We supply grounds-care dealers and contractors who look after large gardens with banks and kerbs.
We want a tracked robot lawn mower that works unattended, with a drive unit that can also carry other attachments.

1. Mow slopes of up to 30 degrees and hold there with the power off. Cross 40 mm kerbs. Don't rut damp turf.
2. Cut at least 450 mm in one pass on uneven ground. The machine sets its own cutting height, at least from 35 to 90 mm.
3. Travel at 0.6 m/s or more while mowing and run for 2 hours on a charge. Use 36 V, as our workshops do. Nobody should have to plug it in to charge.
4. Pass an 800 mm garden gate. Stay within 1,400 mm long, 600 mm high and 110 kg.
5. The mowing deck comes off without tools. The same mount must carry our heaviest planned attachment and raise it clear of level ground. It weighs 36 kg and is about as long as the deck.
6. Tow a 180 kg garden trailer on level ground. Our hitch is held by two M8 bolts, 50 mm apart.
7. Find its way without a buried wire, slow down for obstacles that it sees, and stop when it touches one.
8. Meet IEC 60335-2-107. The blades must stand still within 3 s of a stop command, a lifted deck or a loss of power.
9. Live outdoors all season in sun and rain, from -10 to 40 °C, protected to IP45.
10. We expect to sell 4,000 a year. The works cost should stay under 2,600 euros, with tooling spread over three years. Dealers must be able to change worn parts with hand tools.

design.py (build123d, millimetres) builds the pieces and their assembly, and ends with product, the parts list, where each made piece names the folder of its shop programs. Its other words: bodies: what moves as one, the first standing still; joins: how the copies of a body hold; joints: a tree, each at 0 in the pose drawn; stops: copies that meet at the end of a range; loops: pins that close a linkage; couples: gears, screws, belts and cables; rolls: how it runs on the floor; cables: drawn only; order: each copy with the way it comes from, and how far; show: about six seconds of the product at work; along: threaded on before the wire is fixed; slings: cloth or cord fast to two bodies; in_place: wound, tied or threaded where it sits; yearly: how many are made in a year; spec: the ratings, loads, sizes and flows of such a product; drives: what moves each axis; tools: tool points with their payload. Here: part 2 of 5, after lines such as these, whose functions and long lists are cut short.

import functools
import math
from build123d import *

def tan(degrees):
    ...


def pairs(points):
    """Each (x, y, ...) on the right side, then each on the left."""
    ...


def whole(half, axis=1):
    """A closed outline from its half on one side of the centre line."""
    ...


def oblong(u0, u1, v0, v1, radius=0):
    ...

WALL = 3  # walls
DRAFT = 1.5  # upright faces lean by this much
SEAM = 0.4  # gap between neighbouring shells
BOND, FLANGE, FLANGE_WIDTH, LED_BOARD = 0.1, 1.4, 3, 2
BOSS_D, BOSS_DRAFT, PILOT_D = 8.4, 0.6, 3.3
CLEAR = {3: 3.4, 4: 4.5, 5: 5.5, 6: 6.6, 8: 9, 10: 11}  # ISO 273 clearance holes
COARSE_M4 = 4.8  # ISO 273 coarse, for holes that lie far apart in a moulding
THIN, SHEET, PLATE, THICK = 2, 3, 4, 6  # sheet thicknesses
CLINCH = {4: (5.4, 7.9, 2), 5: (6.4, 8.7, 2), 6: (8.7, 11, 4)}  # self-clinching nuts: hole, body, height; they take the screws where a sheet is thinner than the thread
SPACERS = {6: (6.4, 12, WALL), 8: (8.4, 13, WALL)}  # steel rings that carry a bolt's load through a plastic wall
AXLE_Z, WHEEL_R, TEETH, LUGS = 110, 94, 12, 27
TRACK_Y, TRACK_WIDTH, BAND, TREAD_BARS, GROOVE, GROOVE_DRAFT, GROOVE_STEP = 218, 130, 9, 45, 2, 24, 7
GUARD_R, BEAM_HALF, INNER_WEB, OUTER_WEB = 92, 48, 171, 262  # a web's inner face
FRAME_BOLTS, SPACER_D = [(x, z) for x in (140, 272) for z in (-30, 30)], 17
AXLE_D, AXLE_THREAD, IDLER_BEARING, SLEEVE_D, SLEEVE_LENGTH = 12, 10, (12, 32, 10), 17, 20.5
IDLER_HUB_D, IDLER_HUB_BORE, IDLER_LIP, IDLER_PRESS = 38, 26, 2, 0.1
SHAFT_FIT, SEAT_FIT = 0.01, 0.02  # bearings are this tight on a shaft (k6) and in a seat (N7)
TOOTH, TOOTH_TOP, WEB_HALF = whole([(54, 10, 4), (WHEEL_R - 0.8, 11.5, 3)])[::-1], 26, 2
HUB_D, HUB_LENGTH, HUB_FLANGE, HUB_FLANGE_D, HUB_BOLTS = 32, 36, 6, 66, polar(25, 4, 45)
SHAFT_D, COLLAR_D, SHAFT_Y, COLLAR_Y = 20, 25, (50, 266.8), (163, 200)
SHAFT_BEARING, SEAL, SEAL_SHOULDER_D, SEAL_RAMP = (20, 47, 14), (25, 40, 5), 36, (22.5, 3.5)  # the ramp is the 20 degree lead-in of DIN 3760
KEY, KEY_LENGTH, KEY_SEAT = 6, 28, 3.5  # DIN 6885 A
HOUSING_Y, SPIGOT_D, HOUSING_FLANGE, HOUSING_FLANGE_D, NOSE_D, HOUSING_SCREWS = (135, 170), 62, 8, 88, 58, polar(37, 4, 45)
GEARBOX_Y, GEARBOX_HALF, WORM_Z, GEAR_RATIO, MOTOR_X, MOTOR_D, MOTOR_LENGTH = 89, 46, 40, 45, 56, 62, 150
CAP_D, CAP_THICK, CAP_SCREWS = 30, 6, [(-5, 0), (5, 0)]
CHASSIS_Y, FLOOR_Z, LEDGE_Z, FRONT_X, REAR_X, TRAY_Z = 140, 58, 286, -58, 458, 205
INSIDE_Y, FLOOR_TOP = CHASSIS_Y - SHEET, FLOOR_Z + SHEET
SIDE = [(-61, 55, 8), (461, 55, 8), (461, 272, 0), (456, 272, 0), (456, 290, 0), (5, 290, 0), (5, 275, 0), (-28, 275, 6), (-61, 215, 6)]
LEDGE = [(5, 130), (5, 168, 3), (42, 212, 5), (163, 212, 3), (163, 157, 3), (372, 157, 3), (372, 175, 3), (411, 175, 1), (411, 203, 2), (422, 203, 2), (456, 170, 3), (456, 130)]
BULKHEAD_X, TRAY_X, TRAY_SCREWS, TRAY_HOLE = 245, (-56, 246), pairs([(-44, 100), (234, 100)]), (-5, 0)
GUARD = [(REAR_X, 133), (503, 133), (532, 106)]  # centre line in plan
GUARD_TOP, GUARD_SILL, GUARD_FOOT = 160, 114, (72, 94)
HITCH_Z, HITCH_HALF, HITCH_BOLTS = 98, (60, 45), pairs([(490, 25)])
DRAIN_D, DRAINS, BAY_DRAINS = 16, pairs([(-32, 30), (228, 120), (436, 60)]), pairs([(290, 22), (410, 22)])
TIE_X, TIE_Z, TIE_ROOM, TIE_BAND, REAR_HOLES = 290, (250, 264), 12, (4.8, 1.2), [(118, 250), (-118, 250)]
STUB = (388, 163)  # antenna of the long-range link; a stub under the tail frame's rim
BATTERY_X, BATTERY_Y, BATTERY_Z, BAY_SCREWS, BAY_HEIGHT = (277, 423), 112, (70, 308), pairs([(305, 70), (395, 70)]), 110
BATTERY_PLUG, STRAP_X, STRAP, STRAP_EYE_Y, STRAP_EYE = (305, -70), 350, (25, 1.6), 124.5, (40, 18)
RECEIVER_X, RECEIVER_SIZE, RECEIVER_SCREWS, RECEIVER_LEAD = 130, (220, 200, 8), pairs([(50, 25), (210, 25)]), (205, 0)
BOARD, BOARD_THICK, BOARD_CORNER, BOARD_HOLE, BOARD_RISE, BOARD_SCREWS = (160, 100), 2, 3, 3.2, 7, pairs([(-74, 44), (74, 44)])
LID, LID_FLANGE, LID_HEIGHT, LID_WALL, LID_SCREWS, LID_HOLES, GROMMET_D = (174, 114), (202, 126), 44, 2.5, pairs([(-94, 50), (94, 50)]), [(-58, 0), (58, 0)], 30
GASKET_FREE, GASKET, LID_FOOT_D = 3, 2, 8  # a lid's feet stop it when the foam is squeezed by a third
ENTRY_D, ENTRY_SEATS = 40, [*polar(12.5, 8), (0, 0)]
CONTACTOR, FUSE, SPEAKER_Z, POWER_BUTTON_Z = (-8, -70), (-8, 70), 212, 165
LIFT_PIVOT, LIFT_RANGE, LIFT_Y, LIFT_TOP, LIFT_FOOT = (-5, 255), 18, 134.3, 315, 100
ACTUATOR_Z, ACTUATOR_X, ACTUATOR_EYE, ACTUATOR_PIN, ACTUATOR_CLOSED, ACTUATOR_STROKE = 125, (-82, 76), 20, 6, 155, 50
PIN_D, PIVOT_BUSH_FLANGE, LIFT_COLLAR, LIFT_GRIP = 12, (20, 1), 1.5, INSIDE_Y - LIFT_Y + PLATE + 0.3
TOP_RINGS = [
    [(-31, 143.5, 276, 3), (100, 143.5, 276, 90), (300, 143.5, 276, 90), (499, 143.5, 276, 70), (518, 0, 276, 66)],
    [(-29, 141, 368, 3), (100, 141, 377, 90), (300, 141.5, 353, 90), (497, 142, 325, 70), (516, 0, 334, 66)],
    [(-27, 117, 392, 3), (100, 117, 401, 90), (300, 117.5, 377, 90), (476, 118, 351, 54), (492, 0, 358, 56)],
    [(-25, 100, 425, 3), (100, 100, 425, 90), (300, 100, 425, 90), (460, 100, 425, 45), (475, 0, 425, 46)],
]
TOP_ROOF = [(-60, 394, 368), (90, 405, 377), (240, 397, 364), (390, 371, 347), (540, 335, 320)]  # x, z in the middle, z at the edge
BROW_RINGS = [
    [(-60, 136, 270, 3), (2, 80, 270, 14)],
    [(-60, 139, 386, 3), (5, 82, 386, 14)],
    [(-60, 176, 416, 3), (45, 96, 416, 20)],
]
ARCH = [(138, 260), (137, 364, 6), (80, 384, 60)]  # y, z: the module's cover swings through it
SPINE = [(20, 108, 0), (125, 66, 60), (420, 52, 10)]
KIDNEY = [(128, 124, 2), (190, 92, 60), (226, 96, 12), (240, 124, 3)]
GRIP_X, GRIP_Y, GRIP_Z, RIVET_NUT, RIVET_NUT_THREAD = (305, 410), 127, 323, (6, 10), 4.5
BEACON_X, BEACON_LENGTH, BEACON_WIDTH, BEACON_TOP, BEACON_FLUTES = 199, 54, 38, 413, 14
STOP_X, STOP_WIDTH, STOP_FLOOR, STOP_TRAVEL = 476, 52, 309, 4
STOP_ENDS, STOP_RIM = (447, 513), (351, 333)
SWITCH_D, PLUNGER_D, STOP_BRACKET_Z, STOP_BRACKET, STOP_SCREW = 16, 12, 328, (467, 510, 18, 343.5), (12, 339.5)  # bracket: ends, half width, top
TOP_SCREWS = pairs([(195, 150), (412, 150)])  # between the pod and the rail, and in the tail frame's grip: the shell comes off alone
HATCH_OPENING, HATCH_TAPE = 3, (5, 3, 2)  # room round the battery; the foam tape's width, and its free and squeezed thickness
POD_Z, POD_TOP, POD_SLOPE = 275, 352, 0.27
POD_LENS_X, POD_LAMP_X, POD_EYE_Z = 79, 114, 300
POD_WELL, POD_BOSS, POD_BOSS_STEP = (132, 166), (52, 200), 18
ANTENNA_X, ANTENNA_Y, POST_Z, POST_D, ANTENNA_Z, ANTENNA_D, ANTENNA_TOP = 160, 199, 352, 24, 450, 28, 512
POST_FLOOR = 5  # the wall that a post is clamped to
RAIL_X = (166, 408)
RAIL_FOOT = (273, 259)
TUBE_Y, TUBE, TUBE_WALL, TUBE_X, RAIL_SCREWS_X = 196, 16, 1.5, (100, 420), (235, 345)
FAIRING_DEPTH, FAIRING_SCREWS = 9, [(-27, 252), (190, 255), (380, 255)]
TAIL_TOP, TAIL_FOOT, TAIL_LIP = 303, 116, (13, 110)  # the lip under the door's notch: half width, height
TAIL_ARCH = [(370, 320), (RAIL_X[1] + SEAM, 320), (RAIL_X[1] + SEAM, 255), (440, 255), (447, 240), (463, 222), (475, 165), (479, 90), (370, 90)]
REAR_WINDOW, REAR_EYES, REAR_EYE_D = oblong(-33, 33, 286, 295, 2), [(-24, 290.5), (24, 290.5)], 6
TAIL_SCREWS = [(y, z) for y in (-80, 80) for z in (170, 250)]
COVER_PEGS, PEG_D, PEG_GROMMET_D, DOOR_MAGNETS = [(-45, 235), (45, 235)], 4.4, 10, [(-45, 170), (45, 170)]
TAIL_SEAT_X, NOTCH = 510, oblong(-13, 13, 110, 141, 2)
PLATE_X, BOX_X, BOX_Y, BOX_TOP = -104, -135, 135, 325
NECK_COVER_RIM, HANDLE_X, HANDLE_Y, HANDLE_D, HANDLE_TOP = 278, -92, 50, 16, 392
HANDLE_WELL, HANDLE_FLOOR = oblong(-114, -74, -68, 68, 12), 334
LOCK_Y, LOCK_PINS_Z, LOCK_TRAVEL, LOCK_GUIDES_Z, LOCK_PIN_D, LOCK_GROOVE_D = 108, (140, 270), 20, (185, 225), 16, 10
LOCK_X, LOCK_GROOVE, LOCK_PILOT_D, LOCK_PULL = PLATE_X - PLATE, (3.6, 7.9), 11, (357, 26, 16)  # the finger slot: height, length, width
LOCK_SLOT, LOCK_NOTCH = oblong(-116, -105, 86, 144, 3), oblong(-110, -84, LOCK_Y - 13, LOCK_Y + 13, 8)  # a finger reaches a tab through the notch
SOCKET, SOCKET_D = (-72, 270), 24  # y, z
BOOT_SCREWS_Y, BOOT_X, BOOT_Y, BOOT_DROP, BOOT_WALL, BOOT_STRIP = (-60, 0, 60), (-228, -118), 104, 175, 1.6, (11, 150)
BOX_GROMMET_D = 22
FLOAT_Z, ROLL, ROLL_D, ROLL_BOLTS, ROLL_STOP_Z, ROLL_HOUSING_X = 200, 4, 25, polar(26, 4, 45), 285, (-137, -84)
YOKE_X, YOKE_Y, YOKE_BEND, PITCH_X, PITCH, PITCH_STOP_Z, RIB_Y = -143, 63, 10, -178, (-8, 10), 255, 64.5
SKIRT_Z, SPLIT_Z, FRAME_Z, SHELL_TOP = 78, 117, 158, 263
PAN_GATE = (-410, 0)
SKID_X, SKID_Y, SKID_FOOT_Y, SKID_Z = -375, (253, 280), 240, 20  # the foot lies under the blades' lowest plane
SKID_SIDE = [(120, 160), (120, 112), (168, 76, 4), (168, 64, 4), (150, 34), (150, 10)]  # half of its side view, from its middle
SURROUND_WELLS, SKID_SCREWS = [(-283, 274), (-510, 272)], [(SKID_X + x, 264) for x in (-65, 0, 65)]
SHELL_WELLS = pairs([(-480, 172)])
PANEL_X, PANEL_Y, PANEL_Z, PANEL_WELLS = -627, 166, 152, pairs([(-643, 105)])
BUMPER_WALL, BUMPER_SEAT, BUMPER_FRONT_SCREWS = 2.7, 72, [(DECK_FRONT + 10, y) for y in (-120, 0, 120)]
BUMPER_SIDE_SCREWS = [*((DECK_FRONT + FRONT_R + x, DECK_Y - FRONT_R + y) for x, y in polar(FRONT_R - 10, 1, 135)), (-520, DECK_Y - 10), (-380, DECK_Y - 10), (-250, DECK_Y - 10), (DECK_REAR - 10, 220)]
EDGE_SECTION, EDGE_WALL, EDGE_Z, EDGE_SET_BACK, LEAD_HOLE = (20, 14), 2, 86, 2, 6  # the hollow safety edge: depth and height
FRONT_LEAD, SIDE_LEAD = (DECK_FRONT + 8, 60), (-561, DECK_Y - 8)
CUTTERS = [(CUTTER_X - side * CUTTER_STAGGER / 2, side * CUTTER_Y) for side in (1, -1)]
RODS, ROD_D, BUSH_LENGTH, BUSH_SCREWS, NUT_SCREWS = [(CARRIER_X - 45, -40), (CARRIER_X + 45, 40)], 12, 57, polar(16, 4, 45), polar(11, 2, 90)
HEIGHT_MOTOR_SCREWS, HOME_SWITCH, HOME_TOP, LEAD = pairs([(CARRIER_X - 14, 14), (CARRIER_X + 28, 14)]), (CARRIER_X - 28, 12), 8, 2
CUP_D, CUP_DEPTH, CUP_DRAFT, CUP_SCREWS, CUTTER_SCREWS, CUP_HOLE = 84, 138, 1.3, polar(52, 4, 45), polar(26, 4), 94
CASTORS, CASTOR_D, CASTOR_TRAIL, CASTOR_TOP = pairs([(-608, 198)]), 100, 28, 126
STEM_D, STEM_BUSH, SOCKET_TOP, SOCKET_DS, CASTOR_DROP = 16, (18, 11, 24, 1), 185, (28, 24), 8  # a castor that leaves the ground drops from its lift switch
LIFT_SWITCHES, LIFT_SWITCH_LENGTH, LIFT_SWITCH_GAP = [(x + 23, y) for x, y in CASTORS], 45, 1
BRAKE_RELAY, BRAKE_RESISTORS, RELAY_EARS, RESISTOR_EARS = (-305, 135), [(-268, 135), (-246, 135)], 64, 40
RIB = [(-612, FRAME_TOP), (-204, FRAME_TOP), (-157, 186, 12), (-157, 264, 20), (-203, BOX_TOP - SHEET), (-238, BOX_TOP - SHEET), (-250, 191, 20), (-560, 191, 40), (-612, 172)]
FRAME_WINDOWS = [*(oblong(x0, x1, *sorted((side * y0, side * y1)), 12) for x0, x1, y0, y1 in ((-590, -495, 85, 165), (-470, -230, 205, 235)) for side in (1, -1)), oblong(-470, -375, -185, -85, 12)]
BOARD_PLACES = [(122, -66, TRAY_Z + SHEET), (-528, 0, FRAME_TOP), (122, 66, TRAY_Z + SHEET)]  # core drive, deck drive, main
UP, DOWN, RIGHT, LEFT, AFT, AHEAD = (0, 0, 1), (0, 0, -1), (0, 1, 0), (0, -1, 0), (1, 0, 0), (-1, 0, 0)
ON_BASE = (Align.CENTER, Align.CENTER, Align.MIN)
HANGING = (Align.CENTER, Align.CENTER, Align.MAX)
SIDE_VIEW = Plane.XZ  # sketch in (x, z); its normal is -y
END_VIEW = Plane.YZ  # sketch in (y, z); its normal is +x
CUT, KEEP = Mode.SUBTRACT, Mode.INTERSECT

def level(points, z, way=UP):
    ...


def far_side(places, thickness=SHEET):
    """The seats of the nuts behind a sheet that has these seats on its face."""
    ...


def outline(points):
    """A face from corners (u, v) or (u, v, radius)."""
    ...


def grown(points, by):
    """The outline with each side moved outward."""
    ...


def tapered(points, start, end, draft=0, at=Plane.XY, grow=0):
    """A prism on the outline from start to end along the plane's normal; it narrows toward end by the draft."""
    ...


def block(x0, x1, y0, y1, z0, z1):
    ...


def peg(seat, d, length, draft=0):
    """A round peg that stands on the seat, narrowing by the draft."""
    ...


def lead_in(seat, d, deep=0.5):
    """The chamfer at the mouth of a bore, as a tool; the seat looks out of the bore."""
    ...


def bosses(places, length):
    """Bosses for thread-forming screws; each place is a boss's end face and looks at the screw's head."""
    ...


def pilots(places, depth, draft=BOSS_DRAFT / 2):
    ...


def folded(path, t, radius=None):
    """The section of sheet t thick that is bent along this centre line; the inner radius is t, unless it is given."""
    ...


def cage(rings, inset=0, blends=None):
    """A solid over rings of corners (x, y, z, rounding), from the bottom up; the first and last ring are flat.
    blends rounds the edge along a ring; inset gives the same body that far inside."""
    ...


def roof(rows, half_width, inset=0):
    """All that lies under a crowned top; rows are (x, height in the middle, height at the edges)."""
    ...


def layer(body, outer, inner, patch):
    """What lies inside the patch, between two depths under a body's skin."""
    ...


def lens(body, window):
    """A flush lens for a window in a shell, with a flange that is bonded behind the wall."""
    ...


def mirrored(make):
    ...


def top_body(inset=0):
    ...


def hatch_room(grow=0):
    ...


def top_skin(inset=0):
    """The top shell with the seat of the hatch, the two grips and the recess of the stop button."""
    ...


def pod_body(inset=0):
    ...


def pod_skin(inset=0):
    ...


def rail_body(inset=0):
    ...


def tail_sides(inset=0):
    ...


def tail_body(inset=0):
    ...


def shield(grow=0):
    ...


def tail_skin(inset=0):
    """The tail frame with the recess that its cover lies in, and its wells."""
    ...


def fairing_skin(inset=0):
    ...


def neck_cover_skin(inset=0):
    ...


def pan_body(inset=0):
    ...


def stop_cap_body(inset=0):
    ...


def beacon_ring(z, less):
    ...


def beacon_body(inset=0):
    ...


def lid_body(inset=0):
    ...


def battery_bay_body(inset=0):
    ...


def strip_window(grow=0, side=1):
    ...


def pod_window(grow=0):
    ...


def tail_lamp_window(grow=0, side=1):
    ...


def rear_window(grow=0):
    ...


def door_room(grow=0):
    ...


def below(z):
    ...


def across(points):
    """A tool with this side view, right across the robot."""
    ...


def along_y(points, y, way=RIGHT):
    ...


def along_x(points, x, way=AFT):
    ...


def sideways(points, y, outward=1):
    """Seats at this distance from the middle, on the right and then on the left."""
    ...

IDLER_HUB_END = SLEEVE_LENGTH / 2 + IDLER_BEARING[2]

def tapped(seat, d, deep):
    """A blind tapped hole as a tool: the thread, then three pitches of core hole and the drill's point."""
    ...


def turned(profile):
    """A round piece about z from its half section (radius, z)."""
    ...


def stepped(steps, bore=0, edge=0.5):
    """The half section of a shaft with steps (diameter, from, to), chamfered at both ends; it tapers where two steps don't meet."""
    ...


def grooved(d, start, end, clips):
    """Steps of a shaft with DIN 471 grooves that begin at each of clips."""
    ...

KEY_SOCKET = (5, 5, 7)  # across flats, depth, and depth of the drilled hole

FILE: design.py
def key_socket(z):
    """A hexagon socket in a round piece's upper end, as tools: a key holds the piece there while its lock nut is turned."""
    flats, deep, drilled = KEY_SOCKET
    return [hexagon(flats + 0.1, z - deep, z), turned([(0, z), (flats / 2, z), (flats / 2, z - drilled), (0, z - drilled - flats / 2 * tan(31))])]


AXLE_STEPS = [(22, -5, 0), (AXLE_D - 0.02, 0, 93), (8, 93, 96), (AXLE_THREAD, 96, 108.5)]
AXLE_PROFILE = stepped(AXLE_STEPS, edge=1)


def make_idler_axle():
    with BuildPart() as axle:
        add(turned(AXLE_PROFILE))
        add(key_socket(AXLE_STEPS[-1][2]), mode=CUT)
    return axle.part


IDLER_HUB_PROFILE, IDLER_SEAT_D = stepped([(IDLER_HUB_D, -IDLER_HUB_END, IDLER_HUB_END)], IDLER_HUB_BORE), IDLER_BEARING[1] - SEAT_FIT


def make_idler_hub():
    # Knurled outside; holds two 6201 bearings
    with BuildPart() as hub:
        add(turned(IDLER_HUB_PROFILE))
        with Locations(*far_side(level([(0, 0)], IDLER_HUB_END), 0), (0, 0, -IDLER_HUB_END)):
            Cylinder(IDLER_SEAT_D / 2, IDLER_BEARING[2], align=ON_BASE, mode=CUT)
            Cone(IDLER_SEAT_D / 2 + 0.5, IDLER_SEAT_D / 2, 0.5, align=ON_BASE, mode=CUT)
    return hub.part


IDLER_SLEEVE_PROFILE = stepped([(SLEEVE_D, 0, SLEEVE_LENGTH)], AXLE_D + 0.2, 0.3)


def make_idler_sleeve():
    # Spaces the idler's bearings in the fork
    with BuildPart() as sleeve:
        add(turned(IDLER_SLEEVE_PROFILE))
    return sleeve.part


SPACER_PROFILE = stepped([(SPACER_D, 0, INNER_WEB - CHASSIS_Y - THIN)], CLEAR[8], 0.3)


def make_frame_spacer():
    # Holds the track frame off the chassis
    with BuildPart() as spacer:
        add(turned(SPACER_PROFILE))
    return spacer.part


SHAFT_CLIPS = (HOUSING_Y[0] - 1.3, COLLAR_Y[1] + HUB_LENGTH)
GROUND_STEPS = [(SHAFT_D + SHAFT_FIT, HOUSING_Y[0], COLLAR_Y[0]), (COLLAR_D, COLLAR_Y[0], COLLAR_Y[1] - SEAL_RAMP[1])]  # the bearings and the seal run on them
SHAFT_STEPS = [*grooved(SHAFT_D, SHAFT_Y[0], COLLAR_Y[0], SHAFT_CLIPS[:1])[:2], *GROUND_STEPS, (SEAL_RAMP[0], COLLAR_Y[1], COLLAR_Y[1]), *grooved(SHAFT_D, COLLAR_Y[1], SHAFT_Y[1], SHAFT_CLIPS[1:])]
SHAFT_PROFILE = stepped(SHAFT_STEPS, edge=0.8)
KEYS_Y, CAP_THREAD = (GEARBOX_Y, TRACK_Y), 8


def make_drive_shaft():
    # With two DIN 6885 keyways and DIN 471 grooves
    with BuildPart() as shaft:
        add(turned(SHAFT_PROFILE))
        with BuildSketch(Plane.XZ.offset(SHAFT_D / 2 - KEY_SEAT)):
            with Locations(*((0, y) for y in KEYS_Y)):
                SlotOverall(KEY_LENGTH, KEY, rotation=90)
        extrude(amount=KEY, mode=CUT)
        add([tapped(seat, 4, CAP_THREAD) for seat in level(CAP_SCREWS, SHAFT_Y[1])], mode=CUT)
    return shaft.part


KEYWAY, KEYWAY_WIDTH = SHAFT_D / 2 + 2.8, KEY + 0.06  # DIN 6885, D10
HUB_BACK = -WEB_HALF - HUB_FLANGE
HUB_STEPS = [(HUB_D, -HUB_LENGTH / 2, HUB_BACK), (HUB_FLANGE_D, HUB_BACK, -WEB_HALF), (HUB_D, -WEB_HALF, HUB_LENGTH / 2)]
HUB_BORE, HUB_LEAD_IN = SHAFT_D + 0.03, 0.4
HUB_PROFILE = stepped(HUB_STEPS, HUB_BORE)


def make_sprocket_hub():
    # Keyed to the drive shaft, DIN 6885
    with BuildPart() as hub:
        add(turned(HUB_PROFILE))
        add([lead_in(seat, HUB_BORE, HUB_LEAD_IN) for seat in level([(0, 0)], HUB_LENGTH / 2) + level([(0, 0)], -HUB_LENGTH / 2, DOWN)], mode=CUT)
        add(block(0, KEYWAY, -KEYWAY_WIDTH / 2, KEYWAY_WIDTH / 2, -HUB_LENGTH, HUB_LENGTH), mode=CUT)
        with Locations(*HUB_BOLTS):
            Hole(CLEAR[6] / 2)
    return hub.part


HOUSING_SEAT = CHASSIS_Y + THIN
HOUSING_STEPS = [(SPIGOT_D, HOUSING_Y[0], HOUSING_SEAT), (HOUSING_FLANGE_D, HOUSING_SEAT, HOUSING_SEAT + HOUSING_FLANGE), (NOSE_D, HOUSING_SEAT + HOUSING_FLANGE, HOUSING_Y[1])]
HOUSING_PROFILE, HOUSING_BORE = stepped(HOUSING_STEPS, SEAL_SHOULDER_D), SHAFT_BEARING[1] - SEAT_FIT


def make_bearing_housing():
    # Holds two 6204 bearings and a DIN 3760 seal, and centres the gearbox
    with BuildPart() as housing:
        add(turned(HOUSING_PROFILE))
        with Locations((0, 0, HOUSING_Y[0])):
            Cylinder(HOUSING_BORE / 2, 2 * SHAFT_BEARING[2], align=ON_BASE, mode=CUT)
            Cone(HOUSING_BORE / 2 + 0.5, HOUSING_BORE / 2, 0.5, align=ON_BASE, mode=CUT)
        with Locations((0, 0, HOUSING_Y[1])):
            Cylinder(SEAL[1] / 2, SEAL[2], align=HANGING, mode=CUT)
        add(lead_in(Pos(0, 0, HOUSING_Y[1]), SEAL[1]), mode=CUT)
        with Locations(*((x, y, HOUSING_SEAT) for x, y in HOUSING_SCREWS)):
            Hole(CLEAR[6] / 2)
    return housing.part


CAP_PROFILE = stepped([(CAP_D, 0, CAP_THICK)], edge=0.8)


def make_axle_cap():
    with BuildPart() as cap:
        add(turned(CAP_PROFILE))
        with Locations(*CAP_SCREWS):
            Hole(CLEAR[4] / 2)
    return cap.part


# ---------------------------------------------------------------- chassis, lift and coupling


def at_axle(points):
    return [(x, AXLE_Z + z) for x, z in points]


SPEAKER_SCREWS = [(y, SPEAKER_Z) for y in (-31, 31)]
FLOOR_NUTS = level(BAY_SCREWS, FLOOR_TOP) + level([p for p in TRAY_SCREWS if p[0] < 0], TRAY_Z) + along_x(TAIL_SCREWS + SPEAKER_SCREWS, REAR_X)


def make_floor_pan():
    # The floor and the front and rear walls of the chassis
    front, rear, floor, shelf = FRONT_X + SHEET / 2, REAR_X - SHEET / 2, FLOOR_Z + SHEET / 2, TRAY_Z - SHEET / 2
    with BuildPart() as pan:
        add(tapered(folded([(front + 21, shelf), (front, shelf), (front, floor), (rear, floor), (rear, LEDGE_Z - 14)], SHEET), -INSIDE_Y, INSIDE_Y, at=SIDE_VIEW))
        add(tapered(oblong(-24, 24, ACTUATOR_Z - 53, ACTUATOR_Z + 46, 10), FRONT_X - 1, FRONT_X + 4, at=END_VIEW), mode=CUT)
        for places, d in ((FLOOR_NUTS, CLINCH[4][0]), (level(RECEIVER_SCREWS, FLOOR_TOP), CLEAR[4]), (level(DRAINS + BAY_DRAINS, FLOOR_TOP), DRAIN_D), (along_x(REAR_HOLES, REAR_X), GROMMET_D),
                          (level([RECEIVER_LEAD], FLOOR_TOP), 14)):
            with Locations(*places):
                Hole(d / 2, SHEET + 0.5)
    return pan.part


LEDGE_NUTS, TIE_HOLES = [*TOP_SCREWS[:2], POD_WELL], [(TIE_X, TIE_Z[0] - TIE_BAND[1] / 2), (TIE_X, TIE_Z[1] + TIE_BAND[1] / 2)]


def make_chassis_side():
    wall, ledge = CHASSIS_Y - SHEET / 2, LEDGE_Z - SHEET / 2
    with BuildPart() as side:
        add(tapered(folded([(wall, 40), (wall, ledge), (220, ledge)], SHEET), -70, 470, at=END_VIEW))
        add(across(SIDE), mode=KEEP)
        add(block(-70, 470, CHASSIS_Y + 8, 230, 270, 300) - tapered(LEDGE, 260, 310), mode=CUT)
        with BuildSketch(SIDE_VIEW.offset(-INSIDE_Y)):
            for points, d in (([(0, AXLE_Z)], SPIGOT_D + 0.2), (at_axle(HOUSING_SCREWS), CLEAR[6]), ([*at_axle(FRAME_BOLTS), LIFT_PIVOT], CLEAR[8]), (FAIRING_SCREWS, CLINCH[4][0]), (TIE_HOLES, CLEAR[5])):
                with Locations(*points):
                    Circle(d / 2)
        extrude(amount=-SHEET, mode=CUT)
        for points, d in ((LEDGE_NUTS, CLINCH[4][0]), ([POD_BOSS], CLEAR[4]), ([STUB], CLEAR[8])):
            with Locations(*level(points, LEDGE_Z)):
                Hole(d / 2, SHEET + 0.5)
    return side.part


def make_left_chassis_side():
    return mirrored(make_chassis_side)


BULKHEAD_NUTS = level([p for p in TRAY_SCREWS if p[0] > 0], TRAY_Z)


def make_bulkhead():
    # Ties the two sides together ahead of the battery and carries the tray
    wall, shelf = BULKHEAD_X + SHEET / 2, TRAY_Z - SHEET / 2
    with BuildPart() as bulkhead:
        add(tapered(folded([(wall, FLOOR_TOP), (wall, shelf), (wall - 24, shelf)], SHEET), -INSIDE_Y, INSIDE_Y, at=SIDE_VIEW))
        add([tapered(oblong(y - 45, y + 45, 90, 170, 15), BULKHEAD_X - 1, BULKHEAD_X + 4, at=END_VIEW) for y in (-65, 65)], mode=CUT)
        with Locations(*BULKHEAD_NUTS):
            Hole(CLINCH[4][0] / 2, SHEET + 0.5)
    return bulkhead.part


def make_tow_guard():
    (x0, y0), (x1, y1), (x2, y2) = GUARD
    slant = Plane((x1, y1, 0), x_dir=(x2 - x1, y2 - y1, 0), z_dir=(y2 - y1, x1 - x2, 0))
    run = math.dist(GUARD[1], GUARD[2])
    with BuildPart() as guard:
        add(tapered(folded(whole(GUARD), SHEET), GUARD_FOOT[0], GUARD_TOP))
        add(across([(x0 + 12, GUARD_FOOT[0]), (x1 - 6, GUARD_FOOT[1]), (560, GUARD_FOOT[1]), (560, 60), (x0 + 12, 60)]), mode=CUT)
        fall = tapered([(5, GUARD_TOP), (run - 5, GUARD_SILL), (run + 20, GUARD_SILL), (run + 20, GUARD_TOP + 5), (5, GUARD_TOP + 5)], -20, 20, at=slant)
        add([fall, fall.mirror(Plane.XZ), block(x2 - 5, x2 + 5, -y2, y2, GUARD_SILL, GUARD_TOP + 5)], mode=CUT)
        add(tapered(whole([(TAIL_LIP[0] + 1, TAIL_LIP[1] - 2), (TAIL_LIP[0] + 13, GUARD_SILL + 3)], 0), x2 - 5, x2 + 5, at=END_VIEW), mode=CUT)
    return guard.part


def make_hitch_plate():
    # Backs the guard's sill and takes the two bolts of a trailer hitch
    with BuildPart() as plate:
        with BuildSketch(Plane.XY.offset(HITCH_Z)):
            add(outline(whole([(REAR_X, HITCH_HALF[0]), (GUARD[-1][0] - SHEET / 2, HITCH_HALF[1])])))
            with Locations(*HITCH_BOLTS):
                Circle(CLEAR[8] / 2, mode=CUT)
        extrude(amount=PLATE)
    return plate.part


def make_handle_tube():
    with BuildPart() as tube:
        with BuildSketch(END_VIEW.offset(TUBE_X[0])):
            RectangleRounded(TUBE, TUBE, 2 * TUBE_WALL)
            RectangleRounded(TUBE - 2 * TUBE_WALL, TUBE - 2 * TUBE_WALL, TUBE_WALL, mode=CUT)
        extrude(amount=TUBE_X[1] - TUBE_X[0])
        with Locations(*((x, 0) for x in RAIL_SCREWS_X)):
            Hole(CLEAR[4] / 2)
    return tube.part


def lug(*foot):
    """A welded lug for an actuator pin; the pin is its origin, and the corners of its foot lie below."""
    with BuildPart() as plate:
        with BuildSketch():
            add(outline([*foot, (11, 11, 10), (-11, 11, 10)]))
            Circle(ACTUATOR_PIN / 2 + 0.15, mode=CUT)
        extrude(amount=PLATE / 2, both=True)
    return plate.part


def make_floor_lug():
    # Two of them hold the lift actuator's rear pin and lead its thrust along the floor to the bulkhead
    floor, end = FLOOR_TOP - ACTUATOR_Z, BULKHEAD_X - ACTUATOR_X[1]
    return lug((-12, floor), (end, floor), (end, floor + 20))


def make_lift_lug():
    # Two of them take the actuator's rod
    web = PLATE_X + PLATE - ACTUATOR_X[0]
    return lug((-20, web), (20, web))


def make_strap_eye():
    # Two of them are welded to the floor and take the battery's strap
    length, high = STRAP_EYE
    with BuildPart() as eye:
        with BuildSketch():
            add(outline(whole([(length / 2, 0), (length / 2, high, 5)], 0)))
            with Locations((0, high / 2 - 1)):
                SlotOverall(STRAP[0] + 6, 6, mode=CUT)
        extrude(amount=SHEET / 2, both=True)
    return eye.part


def on_boards(places, points):
    return [(x + u, y + v) for x, y, _ in places for u, v in points]


CORE_BOARDS = BOARD_PLACES[::2]
SWITCHGEAR_SCREWS = [(x, y + v) for x, y in (CONTACTOR, FUSE) for v in (-27, 27)]
STANDOFF_HOLE, TRAY_NUTS = 4.2, on_boards(CORE_BOARDS, LID_SCREWS) + SWITCHGEAR_SCREWS


def make_tray():
    # Carries the core's boards and switchgear over the gear motors
    with BuildPart() as tray:
        with BuildSketch(Plane.XY.offset(TRAY_Z)):
            add(outline(oblong(*TRAY_X, 4 - INSIDE_Y, INSIDE_Y - 4, 8)))
            for points, d in ((TRAY_SCREWS, CLEAR[4]), ([TRAY_HOLE], GROMMET_D), (on_boards(CORE_BOARDS, BOARD_SCREWS), STANDOFF_HOLE), (TRAY_NUTS, CLINCH[4][0])):
                with Locations(*points):
                    Circle(d / 2, mode=CUT)
        extrude(amount=SHEET)
    return tray.part


LID_OUTLINE = oblong(-LID_FLANGE[0] / 2, LID_FLANGE[0] / 2, -LID_FLANGE[1] / 2, LID_FLANGE[1] / 2, 8)
GASKET_WINDOW = grown(oblong(-LID[0] / 2, LID[0] / 2, -LID[1] / 2, LID[1] / 2, 7), -LID_WALL)
GASKET_HOLE = LID_FOOT_D + 1


def make_board_lid():
    # Seals a board against the plate under it
    with BuildPart() as lid:
        extrude(outline(LID_OUTLINE), WALL)
        add(lid_body())
        add(lid_body(LID_WALL), mode=CUT)
        add([peg(at, LID_FOOT_D, GASKET, DRAFT) for at in level(LID_SCREWS, 0, DOWN)])
        with Locations(*LID_SCREWS):
            Hole(CLEAR[4] / 2)
        with Locations(*LID_HOLES):
            Hole(ENTRY_D / 2)
    return lid.part


def make_lid_gasket():
    # Closed-cell EPDM under a board lid's flange, drawn at its free thickness
    with BuildPart() as gasket:
        with BuildSketch():
            add(outline(LID_OUTLINE))
            add(outline(GASKET_WINDOW), mode=CUT)
            with Locations(*LID_SCREWS):
                Circle(GASKET_HOLE / 2, mode=CUT)
        extrude(amount=GASKET_FREE)
    return gasket.part


def make_drive_board():
    # The bare board of the two motor drivers
    with BuildPart() as board:
        with BuildSketch():
            RectangleRounded(*BOARD, BOARD_CORNER)
            with Locations(*BOARD_SCREWS):
                Circle(BOARD_HOLE / 2, mode=CUT)
        extrude(amount=BOARD_THICK)
    return board.part


def make_main_board():
    return make_drive_board()


def make_battery_bay():
    # The battery stands on its ribs, and rain drains between them
    with BuildPart() as bay_part:
        add(battery_bay_body())
        add(battery_bay_body(WALL), mode=CUT)
        add([tapered(oblong(BATTERY_X[0] + 12, BATTERY_X[1] - 12, y - 1, y + 1), FLOOR_TOP + 1, BATTERY_Z[0], 1) for y in (-90, -45, 0, 45, 90)])
        with Locations(*level(BAY_SCREWS, FLOOR_TOP)):
            Hole(CLEAR[4] / 2, WALL + 1)
        with Locations(*level(BAY_DRAINS, FLOOR_TOP)):
            Hole(DRAIN_D / 2, WALL + 1)
    return bay_part.part


LOCK_PINS = [(side * LOCK_Y, z) for side in (1, -1) for z in LOCK_PINS_Z]
LOCK_GUIDES = [(side * LOCK_Y, z) for side in (1, -1) for z in LOCK_GUIDES_Z]
ROLL_SCREWS = [(y, FLOAT_Z + z) for y, z in ROLL_BOLTS]


def make_lift_frame():
    # Hangs on two sleeves under the top shell and carries the module
    (x, z), web, arm = LIFT_PIVOT, PLATE_X + PLATE / 2, LIFT_Y - PLATE / 2
    with BuildPart() as frame:
        add(tapered(folded([(x + 20, -arm), (web, -arm), (web, arm), (x + 20, arm)], PLATE), LIFT_FOOT, LIFT_TOP))
        add(across([(PLATE_X - 1, LIFT_FOOT - 1), (-70, LIFT_FOOT - 1), (-70, 215, 20), (x + 18, z - 22, 16), (x + 18, z + 18, 16), (-75, LIFT_TOP + 1), (PLATE_X - 1, LIFT_TOP + 1)]), mode=KEEP)
        with Locations(*along_y([LIFT_PIVOT], 0)):
            Hole(PIN_D / 2 + 1)  # bush seats, reamed like the pins' holes
        for points, d in ((LOCK_PINS, LOCK_PILOT_D), ([(0, FLOAT_Z)], 70), ([SOCKET], 42), (LOCK_GUIDES, 8)):
            with Locations(*along_x(points, PLATE_X)):
                Hole(d / 2, PLATE + 1)
    return frame.part


LIFT_SLEEVE_PROFILE = stepped([(PIVOT_BUSH_FLANGE[0], 0, LIFT_COLLAR), (PIN_D, LIFT_COLLAR, LIFT_GRIP)], SPACERS[8][0], 0.3)


def make_lift_sleeve():
    # Bolted to a chassis side; the lift frame's bush turns on it
    with BuildPart() as sleeve:
        add(turned(LIFT_SLEEVE_PROFILE))
    return sleeve.part


LOCK_THREAD, LOCK_NOSE = (-19, -6.5), 18
LOCK_PIN_STEPS = [(10, *LOCK_THREAD), (8, LOCK_THREAD[1], 0.5 - PLATE), (LOCK_PILOT_D - 0.03, 0.5 - PLATE, 0), (LOCK_PIN_D, 0, LOCK_GROOVE[0]), (LOCK_GROOVE_D, *LOCK_GROOVE), (LOCK_PIN_D, LOCK_GROOVE[1], 11)]
LOCK_PIN_PROFILE = [*stepped(LOCK_PIN_STEPS, edge=1)[:-3], (LOCK_PIN_D / 2, 11), (4.5, LOCK_NOSE), (0, LOCK_NOSE)]


def make_locating_pin():
    # Its pilot sits in a reamed hole of the lift frame; a locking tab drops into its groove
    with BuildPart() as pin:
        add(turned(LOCK_PIN_PROFILE))
        add(key_socket(LOCK_NOSE), mode=CUT)
    return pin.part


HANDLE_FEET = [(HANDLE_X, side * HANDLE_Y) for side in (1, -1)]


def make_coupling_plate():
    # The module's back plate, with a shelf for its handle
    wall, shelf = PLATE_X - PLATE / 2, HANDLE_FLOOR - WALL - PLATE / 2
    with BuildPart() as plate:
        add(tapered(folded([(wall, LIFT_FOOT), (wall, shelf), (HANDLE_X + 16, shelf)], PLATE), -BOX_Y, BOX_Y, at=SIDE_VIEW))
        add([block(-120, -60, *sorted((side * 72, side * 140)), LIFT_TOP + 3, 340) for side in (1, -1)], mode=CUT)
        with BuildSketch(END_VIEW.offset(PLATE_X)):  # the upper pins locate it, in a hole and a slot; the lower ones have room
            with Locations(LOCK_PINS[3]):
                SlotCenterToCenter(2, LOCK_PIN_D + 0.4)
        extrude(amount=-PLATE, mode=CUT)
        for points, d in ((LOCK_PINS[1:2], LOCK_PIN_D + 0.4), (LOCK_PINS[::2], LOCK_PIN_D + 1.6), ([(0, FLOAT_Z)], 40.2), ([SOCKET], SOCKET_D + 0.4), (ROLL_SCREWS, CLEAR[6]), ([(0, ROLL_STOP_Z)], PIN_D + 0.3), (LOCK_GUIDES, 4)):
            with Locations(*along_x(points, PLATE_X)):
                Hole(d / 2, PLATE + 1)
        with Locations(*level(HANDLE_FEET, shelf)):
            Hole(CLEAR[8] / 2, PLATE)
    return plate.part


BOOT_CORE_SCREWS, BOOT_DECK_SCREWS = ([(x, y) for y in BOOT_SCREWS_Y] for x in (BOOT_X[1] - 6, BOOT_X[0] + 8))

def make_coupling_box():
    wall, side, top = BOX_X + SHEET / 2, BOX_Y - SHEET / 2, BOX_TOP - SHEET / 2
    with BuildPart() as box:
        add(tapered(folded([(PLATE_X - PLATE - 0.3, -side), (wall, -side), (wall, side), (PLATE_X - PLATE - 0.3, side)], SHEET), LIFT_FOOT, LIFT_TOP))
        add(tapered(folded([(wall, LIFT_TOP - 10), (wall, top), (BOX_X + 22, top)], SHEET), -80, 80, at=SIDE_VIEW))
        for points, d in (([(0, FLOAT_Z)], 40.2), (ROLL_SCREWS, CLEAR[6]), ([(0, ROLL_STOP_Z)], PIN_D + 0.1), ([SOCKET], BOX_GROMMET_D)):
            with Locations(*along_x(points, BOX_X)):
                Hole(d / 2, SHEET + 1)
        with Locations(*level(BOOT_CORE_SCREWS, BOX_TOP)):
            Hole(CLINCH[4][0] / 2, SHEET + 1)
    return box.part


def make_locking_tab():
    # Drawn in (y, z) about its own centre line
    pull_z, *pull = LOCK_PULL
    with BuildPart() as tab:
        with BuildSketch():
            add(outline([(-18, 102, 5), (18, 102, 5), (18, pull_z + 7, 6), (-18, pull_z + 22, 6)]))
            for z in LOCK_PINS_Z:
                with Locations((0, z - LOCK_TRAVEL)):
                    Circle(LOCK_PIN_D / 2 + 0.6, mode=CUT)
                with Locations((0, z - LOCK_TRAVEL / 2)):
                    SlotCenterToCenter(LOCK_TRAVEL, LOCK_GROOVE_D + 0.6, rotation=90, mode=CUT)
            with Locations(*((0, z - LOCK_TRAVEL / 2) for z in LOCK_GUIDES_Z)):
                SlotCenterToCenter(LOCK_TRAVEL - 0.4, 6.4, rotation=90, mode=CUT)
            with Locations((0, pull_z)):
                SlotOverall(*pull, rotation=-22, mode=CUT)
        extrude(amount=SHEET / 2, both=True)
    return tab.part


HANDLE_BEND, HANDLE_THREAD = 24, 15


def make_module_handle():
    top = HANDLE_TOP - HANDLE_D / 2 - HANDLE_FLOOR
    with BuildPart() as handle:
        with BuildLine() as path:
            FilletPolyline((0, -HANDLE_Y, 0), (0, -HANDLE_Y, top), (0, HANDLE_Y, top), (0, HANDLE_Y, 0), radius=HANDLE_BEND)
        with BuildSketch(Plane((0, -HANDLE_Y, 0))):
            Circle(HANDLE_D / 2)
        sweep(path=path.line)
        add([tapped(seat, 8, HANDLE_THREAD) for seat in level([(0, -HANDLE_Y), (0, HANDLE_Y)], 0, DOWN)], mode=CUT)
    return handle.part


def make_coupling_cover():
    with BuildPart() as cover:
        add(neck_cover_skin())
        add(neck_cover_skin(WALL), mode=CUT)
        add([below(NECK_COVER_RIM), tapered(oblong(-90, 10, -141, 141), 250, 320, 0.8)], mode=CUT)
        add(tapered(whole([(142, 250), (141, 318, 3), (118, 318, 3), (116, 340, 6)], 0), -150, -130, at=END_VIEW), mode=CUT)  # the boot comes out here
        add([tapered([(x, side * y, r) for x, y, r in opening], 335, 390) for opening in (LOCK_SLOT, LOCK_NOTCH) for side in (1, -1)], mode=CUT)
        with Locations(*level(HANDLE_FEET, HANDLE_FLOOR)):
            Hole(SPACERS[8][1] / 2 + 0.25, WALL + 1)
    return cover.part


# The housing and the shaft of the roll axis are drawn along z, which lies along x
ROLL_HOUSING_STEPS = [(40, ROLL_HOUSING_X[0], BOX_X + SHEET), (64, BOX_X + SHEET, PLATE_X - PLATE), (40, PLATE_X - PLATE, ROLL_HOUSING_X[1])]
ROLL_HOUSING_PROFILE = stepped(ROLL_HOUSING_STEPS, ROLL_D + 3)
ROLL_CLIP = ROLL_HOUSING_X[1] + 1.6
ROLL_SHAFT_STEPS = [(20, YOKE_X - THICK - 12, YOKE_X - 3), (18, YOKE_X - 3, YOKE_X), (40, YOKE_X, ROLL_HOUSING_X[0] - 1.6), *grooved(ROLL_D, ROLL_HOUSING_X[0] - 1.6, ROLL_CLIP + 5, [ROLL_CLIP])]
ROLL_SHAFT_PROFILE = stepped(ROLL_SHAFT_STEPS, edge=1)


def make_roll_housing():
    # Takes two flanged bushes
    with BuildPart() as housing:
        add(turned(ROLL_HOUSING_PROFILE))
        add([lead_in(seat, ROLL_D + 3) for seat in level([(0, 0)], ROLL_HOUSING_X[1]) + level([(0, 0)], ROLL_HOUSING_X[0], DOWN)], mode=CUT)
        with Locations(*((x, y, PLATE_X) for x, y in ROLL_BOLTS)):
            Hole(CLEAR[6] / 2)
    return housing.part


def make_roll_shaft():
    # The deck rolls about it
    with BuildPart() as shaft:
        add(turned(ROLL_SHAFT_PROFILE))
    return shaft.part


ROLL_STOP_PROFILE = stepped([(PIN_D, YOKE_X - THICK - 3, PLATE_X - 0.5)], edge=0.8)


def make_roll_stop():
    # Welded into the box; its tail rests in the coupling plate
    with BuildPart() as pin:
        add(turned(ROLL_STOP_PROFILE))
    return pin.part


def make_float_yoke():
    # Its slot limits the deck's roll
    web, ear, end = YOKE_X - THICK / 2, YOKE_Y - THICK / 2, PITCH_X - 18
    with BuildPart() as yoke:
        add(tapered(folded([(end, -ear), (web, -ear), (web, ear), (end, ear)], THICK, YOKE_BEND), 172, 302))
        with Locations(*along_y([(PITCH_X, FLOAT_Z), (PITCH_X, PITCH_STOP_Z)], 0)):
            Hole(PIN_D / 2 + 0.1)
        with BuildSketch(END_VIEW.offset(YOKE_X)):
            with Locations((0, FLOAT_Z)):
                Circle(20.2 / 2)
                SlotArc(Edge.make_circle(ROLL_STOP_Z - FLOAT_Z, start_angle=90 - ROLL + 0.2, end_angle=90 + ROLL - 0.2), PIN_D + 0.6)
        extrude(amount=-THICK, mode=CUT)
    return yoke.part


FLOAT_CLIP = RIB_Y + PLATE + 0.5
FLOAT_PIN_STEPS = grooved(PIN_D, -FLOAT_CLIP - 4, FLOAT_CLIP + 4, [-FLOAT_CLIP - 1.1, FLOAT_CLIP])
FLOAT_PIN_PROFILE = stepped(FLOAT_PIN_STEPS, edge=0.8)


def make_float_pin():
    # One is the pitch axis, the other its stop
    with BuildPart() as pin:
        add(turned(FLOAT_PIN_PROFILE))
    return pin.part


def boot_body(inset=0):
    x0, x1 = BOOT_X
    folds = [(x0 - inset, 0), (-200, 0), *((-200 + 7.5 * k, 8 * (k % 2)) for k in range(1, 9)), (x1 + inset, 0)]
    rings = []
    for x, rise in folds:
        grow = rise - inset * (1.4 if -200 < x < -141 else 1)
        top = BOX_TOP + BOOT_WALL + grow
        rings.append(END_VIEW.offset(x) * outline(whole([(BOOT_Y + 4 + grow, BOOT_DROP - inset, 0), (BOOT_Y + grow, top, 10 + grow)], 0)).outer_wire())
    return Solid.make_loft(rings, ruled=True)


def make_neck_boot():
    with BuildPart() as boot:
        add(boot_body())
        add(boot_body(BOOT_WALL), mode=CUT)
        add(block(BOX_X - 2, 0, -130, 130, 100, BOX_TOP - 4), mode=CUT)
        add([block(BOX_X - 2, 0, *sorted((side * 80, side * 130)), 100, 340) for side in (1, -1)], mode=CUT)
        with Locations(*level(BOOT_CORE_SCREWS + BOOT_DECK_SCREWS, BOX_TOP)):
            Hole(CLEAR[4] / 2, 4)
    return boot.part


def make_boot_strip():
    # Clamps one end of the boot
    with BuildPart() as strip:
        with BuildSketch():
            RectangleRounded(*BOOT_STRIP, 3)
            with Locations(*((0, y) for y in BOOT_SCREWS_Y)):
                Circle(CLEAR[4] / 2, mode=CUT)
        extrude(amount=THIN)
    return strip.part


# ---------------------------------------------------------------- shells of the core

HATCH_SCREW = (sum(GRIP_X) / 2 + 10, GRIP_Z + 7)
HATCH_SCREW_Y = GRIP_Y + 3.5


def top_relief():
    """The raised spine, and the two kidney-shaped grooves beside it."""
    spine = (tapered(whole(SPINE), 340, 420) & roof(TOP_ROOF, 150, -1)) - roof(TOP_ROOF, 150, 1)
    kidneys = [[(x, side * y, r) for x, y, r in KIDNEY] for side in (1, -1)]
    return spine - cage([whole(ring) for ring in BROW_RINGS]), [(tapered(k, 360, 410, grow=2) - tapered(k, 355, 415, grow=-4)) - roof(TOP_ROOF, 150, 1.2) for k in kidneys]


@functools.cache
def top_outside():
    spine, grooves = top_relief()
    lugs = [tapered(oblong(x - 8, x + 8, *sorted((y * 141.5 / 150, y * 157 / 150)), 1), LEDGE_Z - 5, LEDGE_Z + WALL, 1) for x, y in TOP_SCREWS]
    return top_skin().fuse(spine - hatch_room(), *lugs).cut(*grooves)


def battery_way(grow=0):
    return tapered(oblong(*BATTERY_X, -BATTERY_Y, BATTERY_Y, 8), 320, 410, grow=HATCH_OPENING + grow)


TAPE_SEAT = WALL + HATCH_TAPE[2]  # how far under the skin the hatch's foam tape lies


def top_moulding():
    with BuildPart() as shell:
        add(top_outside())
        add(top_skin(WALL), mode=CUT)
        add(battery_way(HATCH_TAPE[0] + 0.3) - top_body(TAPE_SEAT), mode=CUT)
        add([below(LEDGE_Z), tapered(whole(ARCH, 0), -50, 30, at=END_VIEW), block(495, 530, -42, 42, 270, 300)], mode=CUT)
        add([battery_way(), strip_window(), strip_window(side=-1), beacon_body(-BOND)], mode=CUT)
        with Locations(*level(TOP_SCREWS, LEDGE_Z)):
            Hole(COARSE_M4 / 2, WALL + 1)
        with Locations((STOP_X, 0, STOP_FLOOR)):
            Hole(SWITCH_D / 2 + 0.15, WALL + 1)
        add([tapered(oblong(100, 124, *sorted((side * 135, side * 150))), LEDGE_Z - 1, LEDGE_Z + 14, 3) for side in (1, -1)], mode=CUT)  # the pods' leads pass here
    return shell.part


def make_top_shell():
    with BuildPart() as shell:
        add(top_moulding())
        with Locations(*sideways([HATCH_SCREW], GRIP_Y)):
            Hole(RIVET_NUT[0] / 2, WALL + 1)
    return shell.part


@functools.cache
def hatch_outside():
    return top_body() + top_relief()[0]


def hatch_moulding():
    x, z = HATCH_SCREW
    with BuildPart() as hatch:
        add(hatch_outside())
        add(hatch_room(-SEAM), mode=KEEP)
        add(top_body(WALL), mode=CUT)
        add([tapered(oblong(x - 8, x + 8, *sorted((side * (GRIP_Y + 1.4), side * HATCH_SCREW_Y))), z - 5.5, 370, -0.5) & top_body(1) for side in (1, -1)])
    return hatch.part


def make_hatch():
    with BuildPart() as hatch:
        add(hatch_moulding())
        with Locations(*sideways([HATCH_SCREW], HATCH_SCREW_Y)):
            Hole(CLEAR[4] / 2, WALL)
    return hatch.part


def make_light_strip():
    return lens(top_body, strip_window)


def make_left_light_strip():
    return mirrored(make_light_strip)


def make_beacon():
    with BuildPart() as beacon:
        add(layer(top_body, WALL + BOND, WALL + FLANGE + 0.5, beacon_body(-FLANGE_WIDTH)))
        add(beacon_body() - top_body(WALL + 1))
        add(beacon_body(2), mode=CUT)
        rim = Wire.make_polygon([corner[:3] for corner in beacon_ring(BEACON_TOP - 10, -1.4)])
        add([peg(Pos(rim @ ((k + 0.5) / BEACON_FLUTES)), 4, 10, -1) for k in range(BEACON_FLUTES)], mode=CUT)
    return beacon.part


STOP_CAP_SCREWS, STOP_BRACKET_TAPS = (along_x([(side * STOP_SCREW[0], STOP_SCREW[1]) for side in (1, -1)], x) for x in (STOP_ENDS[1] - 0.2, STOP_BRACKET[1]))


def stop_cap_moulding():
    (x0, x1), (z0, z1) = STOP_ENDS, STOP_RIM
    with BuildPart() as cap:
        add(stop_cap_body())
        add(stop_cap_body(2.5), mode=CUT)
        add(across([(x0 - 5, z0), (x1 + 5, z1), (x1 + 5, 300), (x0 - 5, 300)]), mode=CUT)
        foot = Pos(STOP_X, 0, STOP_BRACKET_Z + THIN)
        add(peg(foot, PLUNGER_D + 3, 45, -0.6) & stop_cap_body(1))
        add(peg(foot, PLUNGER_D, 45, 0.6) & stop_cap_body(2.5), mode=CUT)
    return cap.part


def make_stop_cap():
    with BuildPart() as cap:
        add(stop_cap_moulding())
        with Locations(*STOP_CAP_SCREWS):
            Hole(CLEAR[3] / 2, WALL)
    return cap.part


def make_stop_bracket():
    # Screwed to the switch's plunger; the cap stands on it
    x0, x1, half, top = STOP_BRACKET
    floor, back = STOP_BRACKET_Z + THIN / 2, x1 - THIN / 2
    with BuildPart() as bracket:
        add(tapered(folded([(x0, floor), (back, floor), (back, top)], THIN), -half, half, at=SIDE_VIEW))
        with Locations((STOP_X, 0, floor)):
            Hole(CLEAR[4] / 2)
        with Locations(*STOP_BRACKET_TAPS):
            Hole(3 / 2, THIN + 1)
    return bracket.part


def pod_rim_cut():
    """The pod's open underside, with the notches for the ledge and the rail."""
    return [below(POD_Z), across([(160, POD_Z - 1), (215, POD_Z + 28), (215, POD_Z - 1)]), tapered(oblong(0, 200, 130, 159), 270, LEDGE_Z + SEAM), rail_body(-SEAM) & block(180, 215, 170, 225, 260, 330),
            tapered(oblong(100, 124, 130, 152), 280, LEDGE_Z + 14, 3)]


def make_pod():
    boss = level([POD_BOSS], LEDGE_Z, DOWN)
    with BuildPart() as pod:
        add(pod_skin())
        add(pod_skin(WALL), mode=CUT)
        add([*pod_rim_cut(), pod_window()], mode=CUT)
        add(bosses(boss, 60)[0] & pod_body(1))
        add([pilots(boss, 60)[0] & pod_body(WALL), peg(boss[0] * Rot(180, 0, 0), 5, POD_BOSS_STEP, BOSS_DRAFT)], mode=CUT)
        with Locations((*POD_WELL, LEDGE_Z)):
            Hole(CLEAR[4] / 2, WALL + 1)
        with Locations((ANTENNA_X, ANTENNA_Y, POST_Z)):
            Hole(14.4 / 2, POST_FLOOR + 1)
    return pod.part


def make_left_pod():
    return mirrored(make_pod)


def pod_eyes(less=0):
    return [peg(seat, d - 0.4 - less, 40, -1) for x, d in ((POD_LENS_X, 16), (POD_LAMP_X, 13)) for seat in along_y([(x, POD_EYE_Z)], 222)]


def make_pod_window():
    with BuildPart() as window:
        add(lens(pod_body, pod_window))
        add(pod_eyes(), mode=CUT)
    return window.part


def make_left_pod_window():
    return mirrored(make_pod_window)


POST_STEPS = [(14, -13, -3), (12, -3, 0), (POST_D, 0, ANTENNA_Z - POST_Z), (12, ANTENNA_Z - POST_Z, ANTENNA_Z - POST_Z + 3), (14, ANTENNA_Z - POST_Z + 3, ANTENNA_Z - POST_Z + 10)]
POST_BORE = 8
POST_PROFILE = stepped(POST_STEPS, POST_BORE, 1)


def make_antenna_post():
    with BuildPart() as post:
        add(turned(POST_PROFILE))
    return post.part


def rail_cut():
    (x0, x1), (z0, z1) = RAIL_X, RAIL_FOOT
    return across([(x0, z0), (x1, z1), (x1 - 1, 330), (x0 + 1, 330)])


def make_rail():
    feet = level([(x, TUBE_Y) for x in RAIL_SCREWS_X], LEDGE_Z - SHEET, DOWN)
    with BuildPart() as rail:
        add(rail_body())
        add(rail_body(2.5), mode=CUT)
        add(rail_cut(), mode=KEEP)
        add([boss & rail_body(1) for boss in bosses(feet, 40)])
        add([pilot & rail_body(2.5) for pilot in pilots(feet, 40)], mode=CUT)
    return rail.part


def make_left_rail():
    return mirrored(make_rail)


def make_fairing():
    with BuildPart() as fairing:
        add(fairing_skin())
        add([fairing_skin(WALL), block(-100, 420, 130, CHASSIS_Y, 200, 290)], mode=CUT)
        with Locations(*along_y(FAIRING_SCREWS, CHASSIS_Y)):
            Hole(COARSE_M4 / 2, WALL + 1)
    return fairing.part


def make_left_fairing():
    return mirrored(make_fairing)


def cap_room():
    """What the top shell and the hands' openings take from the tail frame's upper band."""
    cap = cage([whole([(x, y, z, r) for x, y, _, r in TOP_RINGS[0]]) for z in (LEDGE_Z + 6, 330)], -SEAM / 2)
    return [cap, *(tapered(oblong(390, 428, *sorted((side * 130, side * 180)), 14), 294, 320) for side in (1, -1))]


def make_tail_frame():
    with BuildPart() as tail:
        add(tail_skin())
        add(tail_skin(WALL), mode=CUT)
        add([across(TAIL_ARCH) - block(REAR_X, 490, -95, 95, 150, 270), *cap_room()], mode=CUT)
        add([tail_lamp_window(), tail_lamp_window(side=-1), rear_window(), tapered(NOTCH, 520, 545, at=END_VIEW) & shield(-2)], mode=CUT)
        for points, x, d in ((TAIL_SCREWS, REAR_X, CLEAR[4]), (COVER_PEGS, TAIL_SEAT_X, PEG_GROMMET_D), ([(0, POWER_BUTTON_Z)], TAIL_SEAT_X, 12.3)):
            with Locations(*along_x(points, x)):
                Hole(d / 2, WALL + 1)
    return tail.part


def make_tail_cover():
    # Its two pegs push into grommets in the tail frame
    with BuildPart() as cover:
        add(layer(tail_body, 0, WALL, shield(-SEAM)))
        add(door_room(), mode=CUT)
        add([peg(at, PEG_D, 30, -0.6) & tail_body(1) for at in along_x(COVER_PEGS, TAIL_SEAT_X - 7)])
    return cover.part


MAGNET = (8, 3)


def make_tail_door():
    feet = along_x(DOOR_MAGNETS, TAIL_SEAT_X + MAGNET[1])
    with BuildPart() as door:
        add(layer(tail_body, 0, WALL, shield(-SEAM)))
        add(door_room(-SEAM), mode=KEEP)
        add(tapered(NOTCH, 500, 545, at=END_VIEW), mode=CUT)
        add([peg(at, MAGNET[0] + 3.5, 30, -0.6) & tail_body(1) for at in feet])
        add([peg(at, MAGNET[0] + 0.1, MAGNET[1]) for at in feet], mode=CUT)
        add([peg(at, MAGNET[0] - 1, 30, 0.6) & tail_body(WALL + 0.2) for at in feet], mode=CUT)
    return door.part


def make_tail_lamp():
    return lens(tail_sides, tail_lamp_window)


def make_left_tail_lamp():
    return mirrored(make_tail_lamp)


def rear_eyes(less=0):
    return [peg(seat, REAR_EYE_D - less, 25, -0.6) for seat in along_x(REAR_EYES, 510)]


def make_rear_window():
    with BuildPart() as window:
        add(lens(tail_body, rear_window))
        add(rear_eyes(), mode=CUT)
    return window.part


# ---------------------------------------------------------------- deck

DECK_BOARD = BOARD_PLACES[1:2]
BRAKE_SCREWS = [(x, y + side * ears / 2) for (x, y), ears in ((BRAKE_RELAY, RELAY_EARS), *((at, RESISTOR_EARS) for at in BRAKE_RESISTORS)) for side in (1, -1)]
FRAME_NUTS = SHELL_WELLS + pairs(SURROUND_WELLS) + PANEL_WELLS + on_boards(DECK_BOARD, LID_SCREWS) + BRAKE_SCREWS


def make_deck_frame():
    # The plate that everything in the deck is fixed to
    with BuildPart() as frame:
        with BuildSketch(Plane.XY.offset(FRAME_Z)):
            add(outline(whole([(-654, 283, 110), (-203, 283, 46)])))
            add([outline(window) for window in FRAME_WINDOWS], mode=CUT)
            for points, d in ((CUTTERS, CUP_HOLE), ([PAN_GATE], 14), (CASTORS, SOCKET_DS[1] + 0.3), (LIFT_SWITCHES, 8), (pairs(SKID_SCREWS) + RODS, CLEAR[6]), (HEIGHT_MOTOR_SCREWS, CLEAR[4]), (on_boards(DECK_BOARD, BOARD_SCREWS), STANDOFF_HOLE), (FRAME_NUTS, CLINCH[4][0])):
                with Locations(*points):
                    Circle(d / 2, mode=CUT)
        extrude(amount=SHEET)
    return frame.part


def make_deck_rib():
    # Stiffens the frame and hangs it on the float pins; drawn in (x, z)
    with BuildPart() as rib:
        with BuildSketch():
            add(outline(RIB))
            with Locations((PITCH_X, FLOAT_Z)):
                Circle(PIN_D / 2 + 1, mode=CUT)  # bush seat, reamed
                SlotArc(Edge.make_circle(PITCH_STOP_Z - FLOAT_Z, start_angle=90 + PITCH[0] + 0.2, end_angle=90 + PITCH[1] - 0.2), PIN_D + 0.55, mode=CUT)
        extrude(amount=PLATE / 2, both=True)
    return rib.part


def make_neck_plate():
    # Joins the two ribs and holds the boot
    with BuildPart() as plate:
        with BuildSketch(Plane.XY.offset(BOX_TOP - SHEET)):
            add(outline(oblong(-238, -203, -90, 90, 4)))
            with Locations(*BOOT_DECK_SCREWS):
                Circle(CLINCH[4][0] / 2, mode=CUT)
        extrude(amount=SHEET)
    return plate.part


SOCKET_FOOT, CASTOR_BEAM_HIGH = CASTOR_TOP + STEM_BUSH[3], 24
SOCKET_PROFILE = stepped([(SOCKET_DS[0], SOCKET_FOOT, FRAME_Z), (SOCKET_DS[1], FRAME_Z, SOCKET_TOP)], STEM_BUSH[0])


def make_castor_socket():
    # Welded into the frame; a castor's stem slides in its two bushes
    with BuildPart() as socket:
        add(turned(SOCKET_PROFILE))
        add([lead_in(seat, STEM_BUSH[0]) for seat in level([(0, 0)], SOCKET_TOP) + level([(0, 0)], SOCKET_FOOT, DOWN)], mode=CUT)
    return socket.part


def make_castor_beam():
    # Stands on edge under the frame, from socket to socket; drawn in (y, z)
    with BuildPart() as beam:
        with BuildSketch():
            Rectangle(2 * CASTORS[0][1] - SOCKET_DS[0], CASTOR_BEAM_HIGH, align=(Align.CENTER, Align.MAX))
        extrude(amount=SHEET / 2, both=True)
    return beam.part


BUMPER_SCREWS = BUMPER_FRONT_SCREWS + pairs(BUMPER_SIDE_SCREWS)


def make_pan():
    # The dome over the cutting discs and the skirt round them
    feet = level(BUMPER_SCREWS, SKIRT_Z, DOWN)
    with BuildPart() as pan:
        add(pan_body())
        add([pan_body(WALL), below(SKIRT_Z)], mode=CUT)
        add(bosses(feet, SPLIT_Z - SKIRT_Z - 1))
        add(pilots(feet, SPLIT_Z - SKIRT_Z - WALL), mode=CUT)
        add(tapered(oblong(CASTORS[0][0] - 4, CASTORS[0][0] + 4, CASTORS[1][1], CASTORS[0][1]), FRAME_Z - WALL - 1, FRAME_Z), mode=CUT)
        for points, d in ((CUTTERS, CUP_HOLE), (CASTORS, SOCKET_DS[0] + 4), (LIFT_SWITCHES, 16), (pairs(SKID_SCREWS), SPACERS[6][1] + 3), (FRAME_NUTS, CLINCH[4][1] + 3), (RODS + HEIGHT_MOTOR_SCREWS, 13)):
            with Locations(*level(points, FRAME_Z)):
                Hole(d / 2, WALL + 1)
        with Locations(*level([FRONT_LEAD, *pairs([SIDE_LEAD])], SPLIT_Z)):
            Hole(LEAD_HOLE / 2, WALL + 1)
    return pan.part


SKID_NUTS = [(x - SKID_X, y) for x, y in SKID_SCREWS]


def make_skid():
    # Drawn about the middle of its length
    (inner, outer), top, half = SKID_Y, FRAME_Z - WALL, SKID_SIDE[-1][0]
    with BuildPart() as skid:
        add(tapered(folded([(inner, top - SHEET / 2), (outer - SHEET / 2, top - SHEET / 2), (outer - SHEET / 2, SKID_Z + SHEET / 2), (SKID_FOOT_Y, SKID_Z + SHEET / 2)], SHEET), -200, 200, at=END_VIEW))
        add(across(whole(SKID_SIDE, 0)), mode=KEEP)
        with BuildSketch(Plane.XY.offset(SKID_Z)):
            with Locations((-half, inner + 3), (half, inner + 3)):
                SlotOverall(half * 1.4, 8)
            with Locations((0, inner + 3)):
                SlotOverall(30, 8)
        extrude(amount=SHEET, mode=CUT)
        with Locations(*level(SKID_NUTS, top)):
            Hole(CLINCH[6][0] / 2, SHEET + 1)
    return skid.part
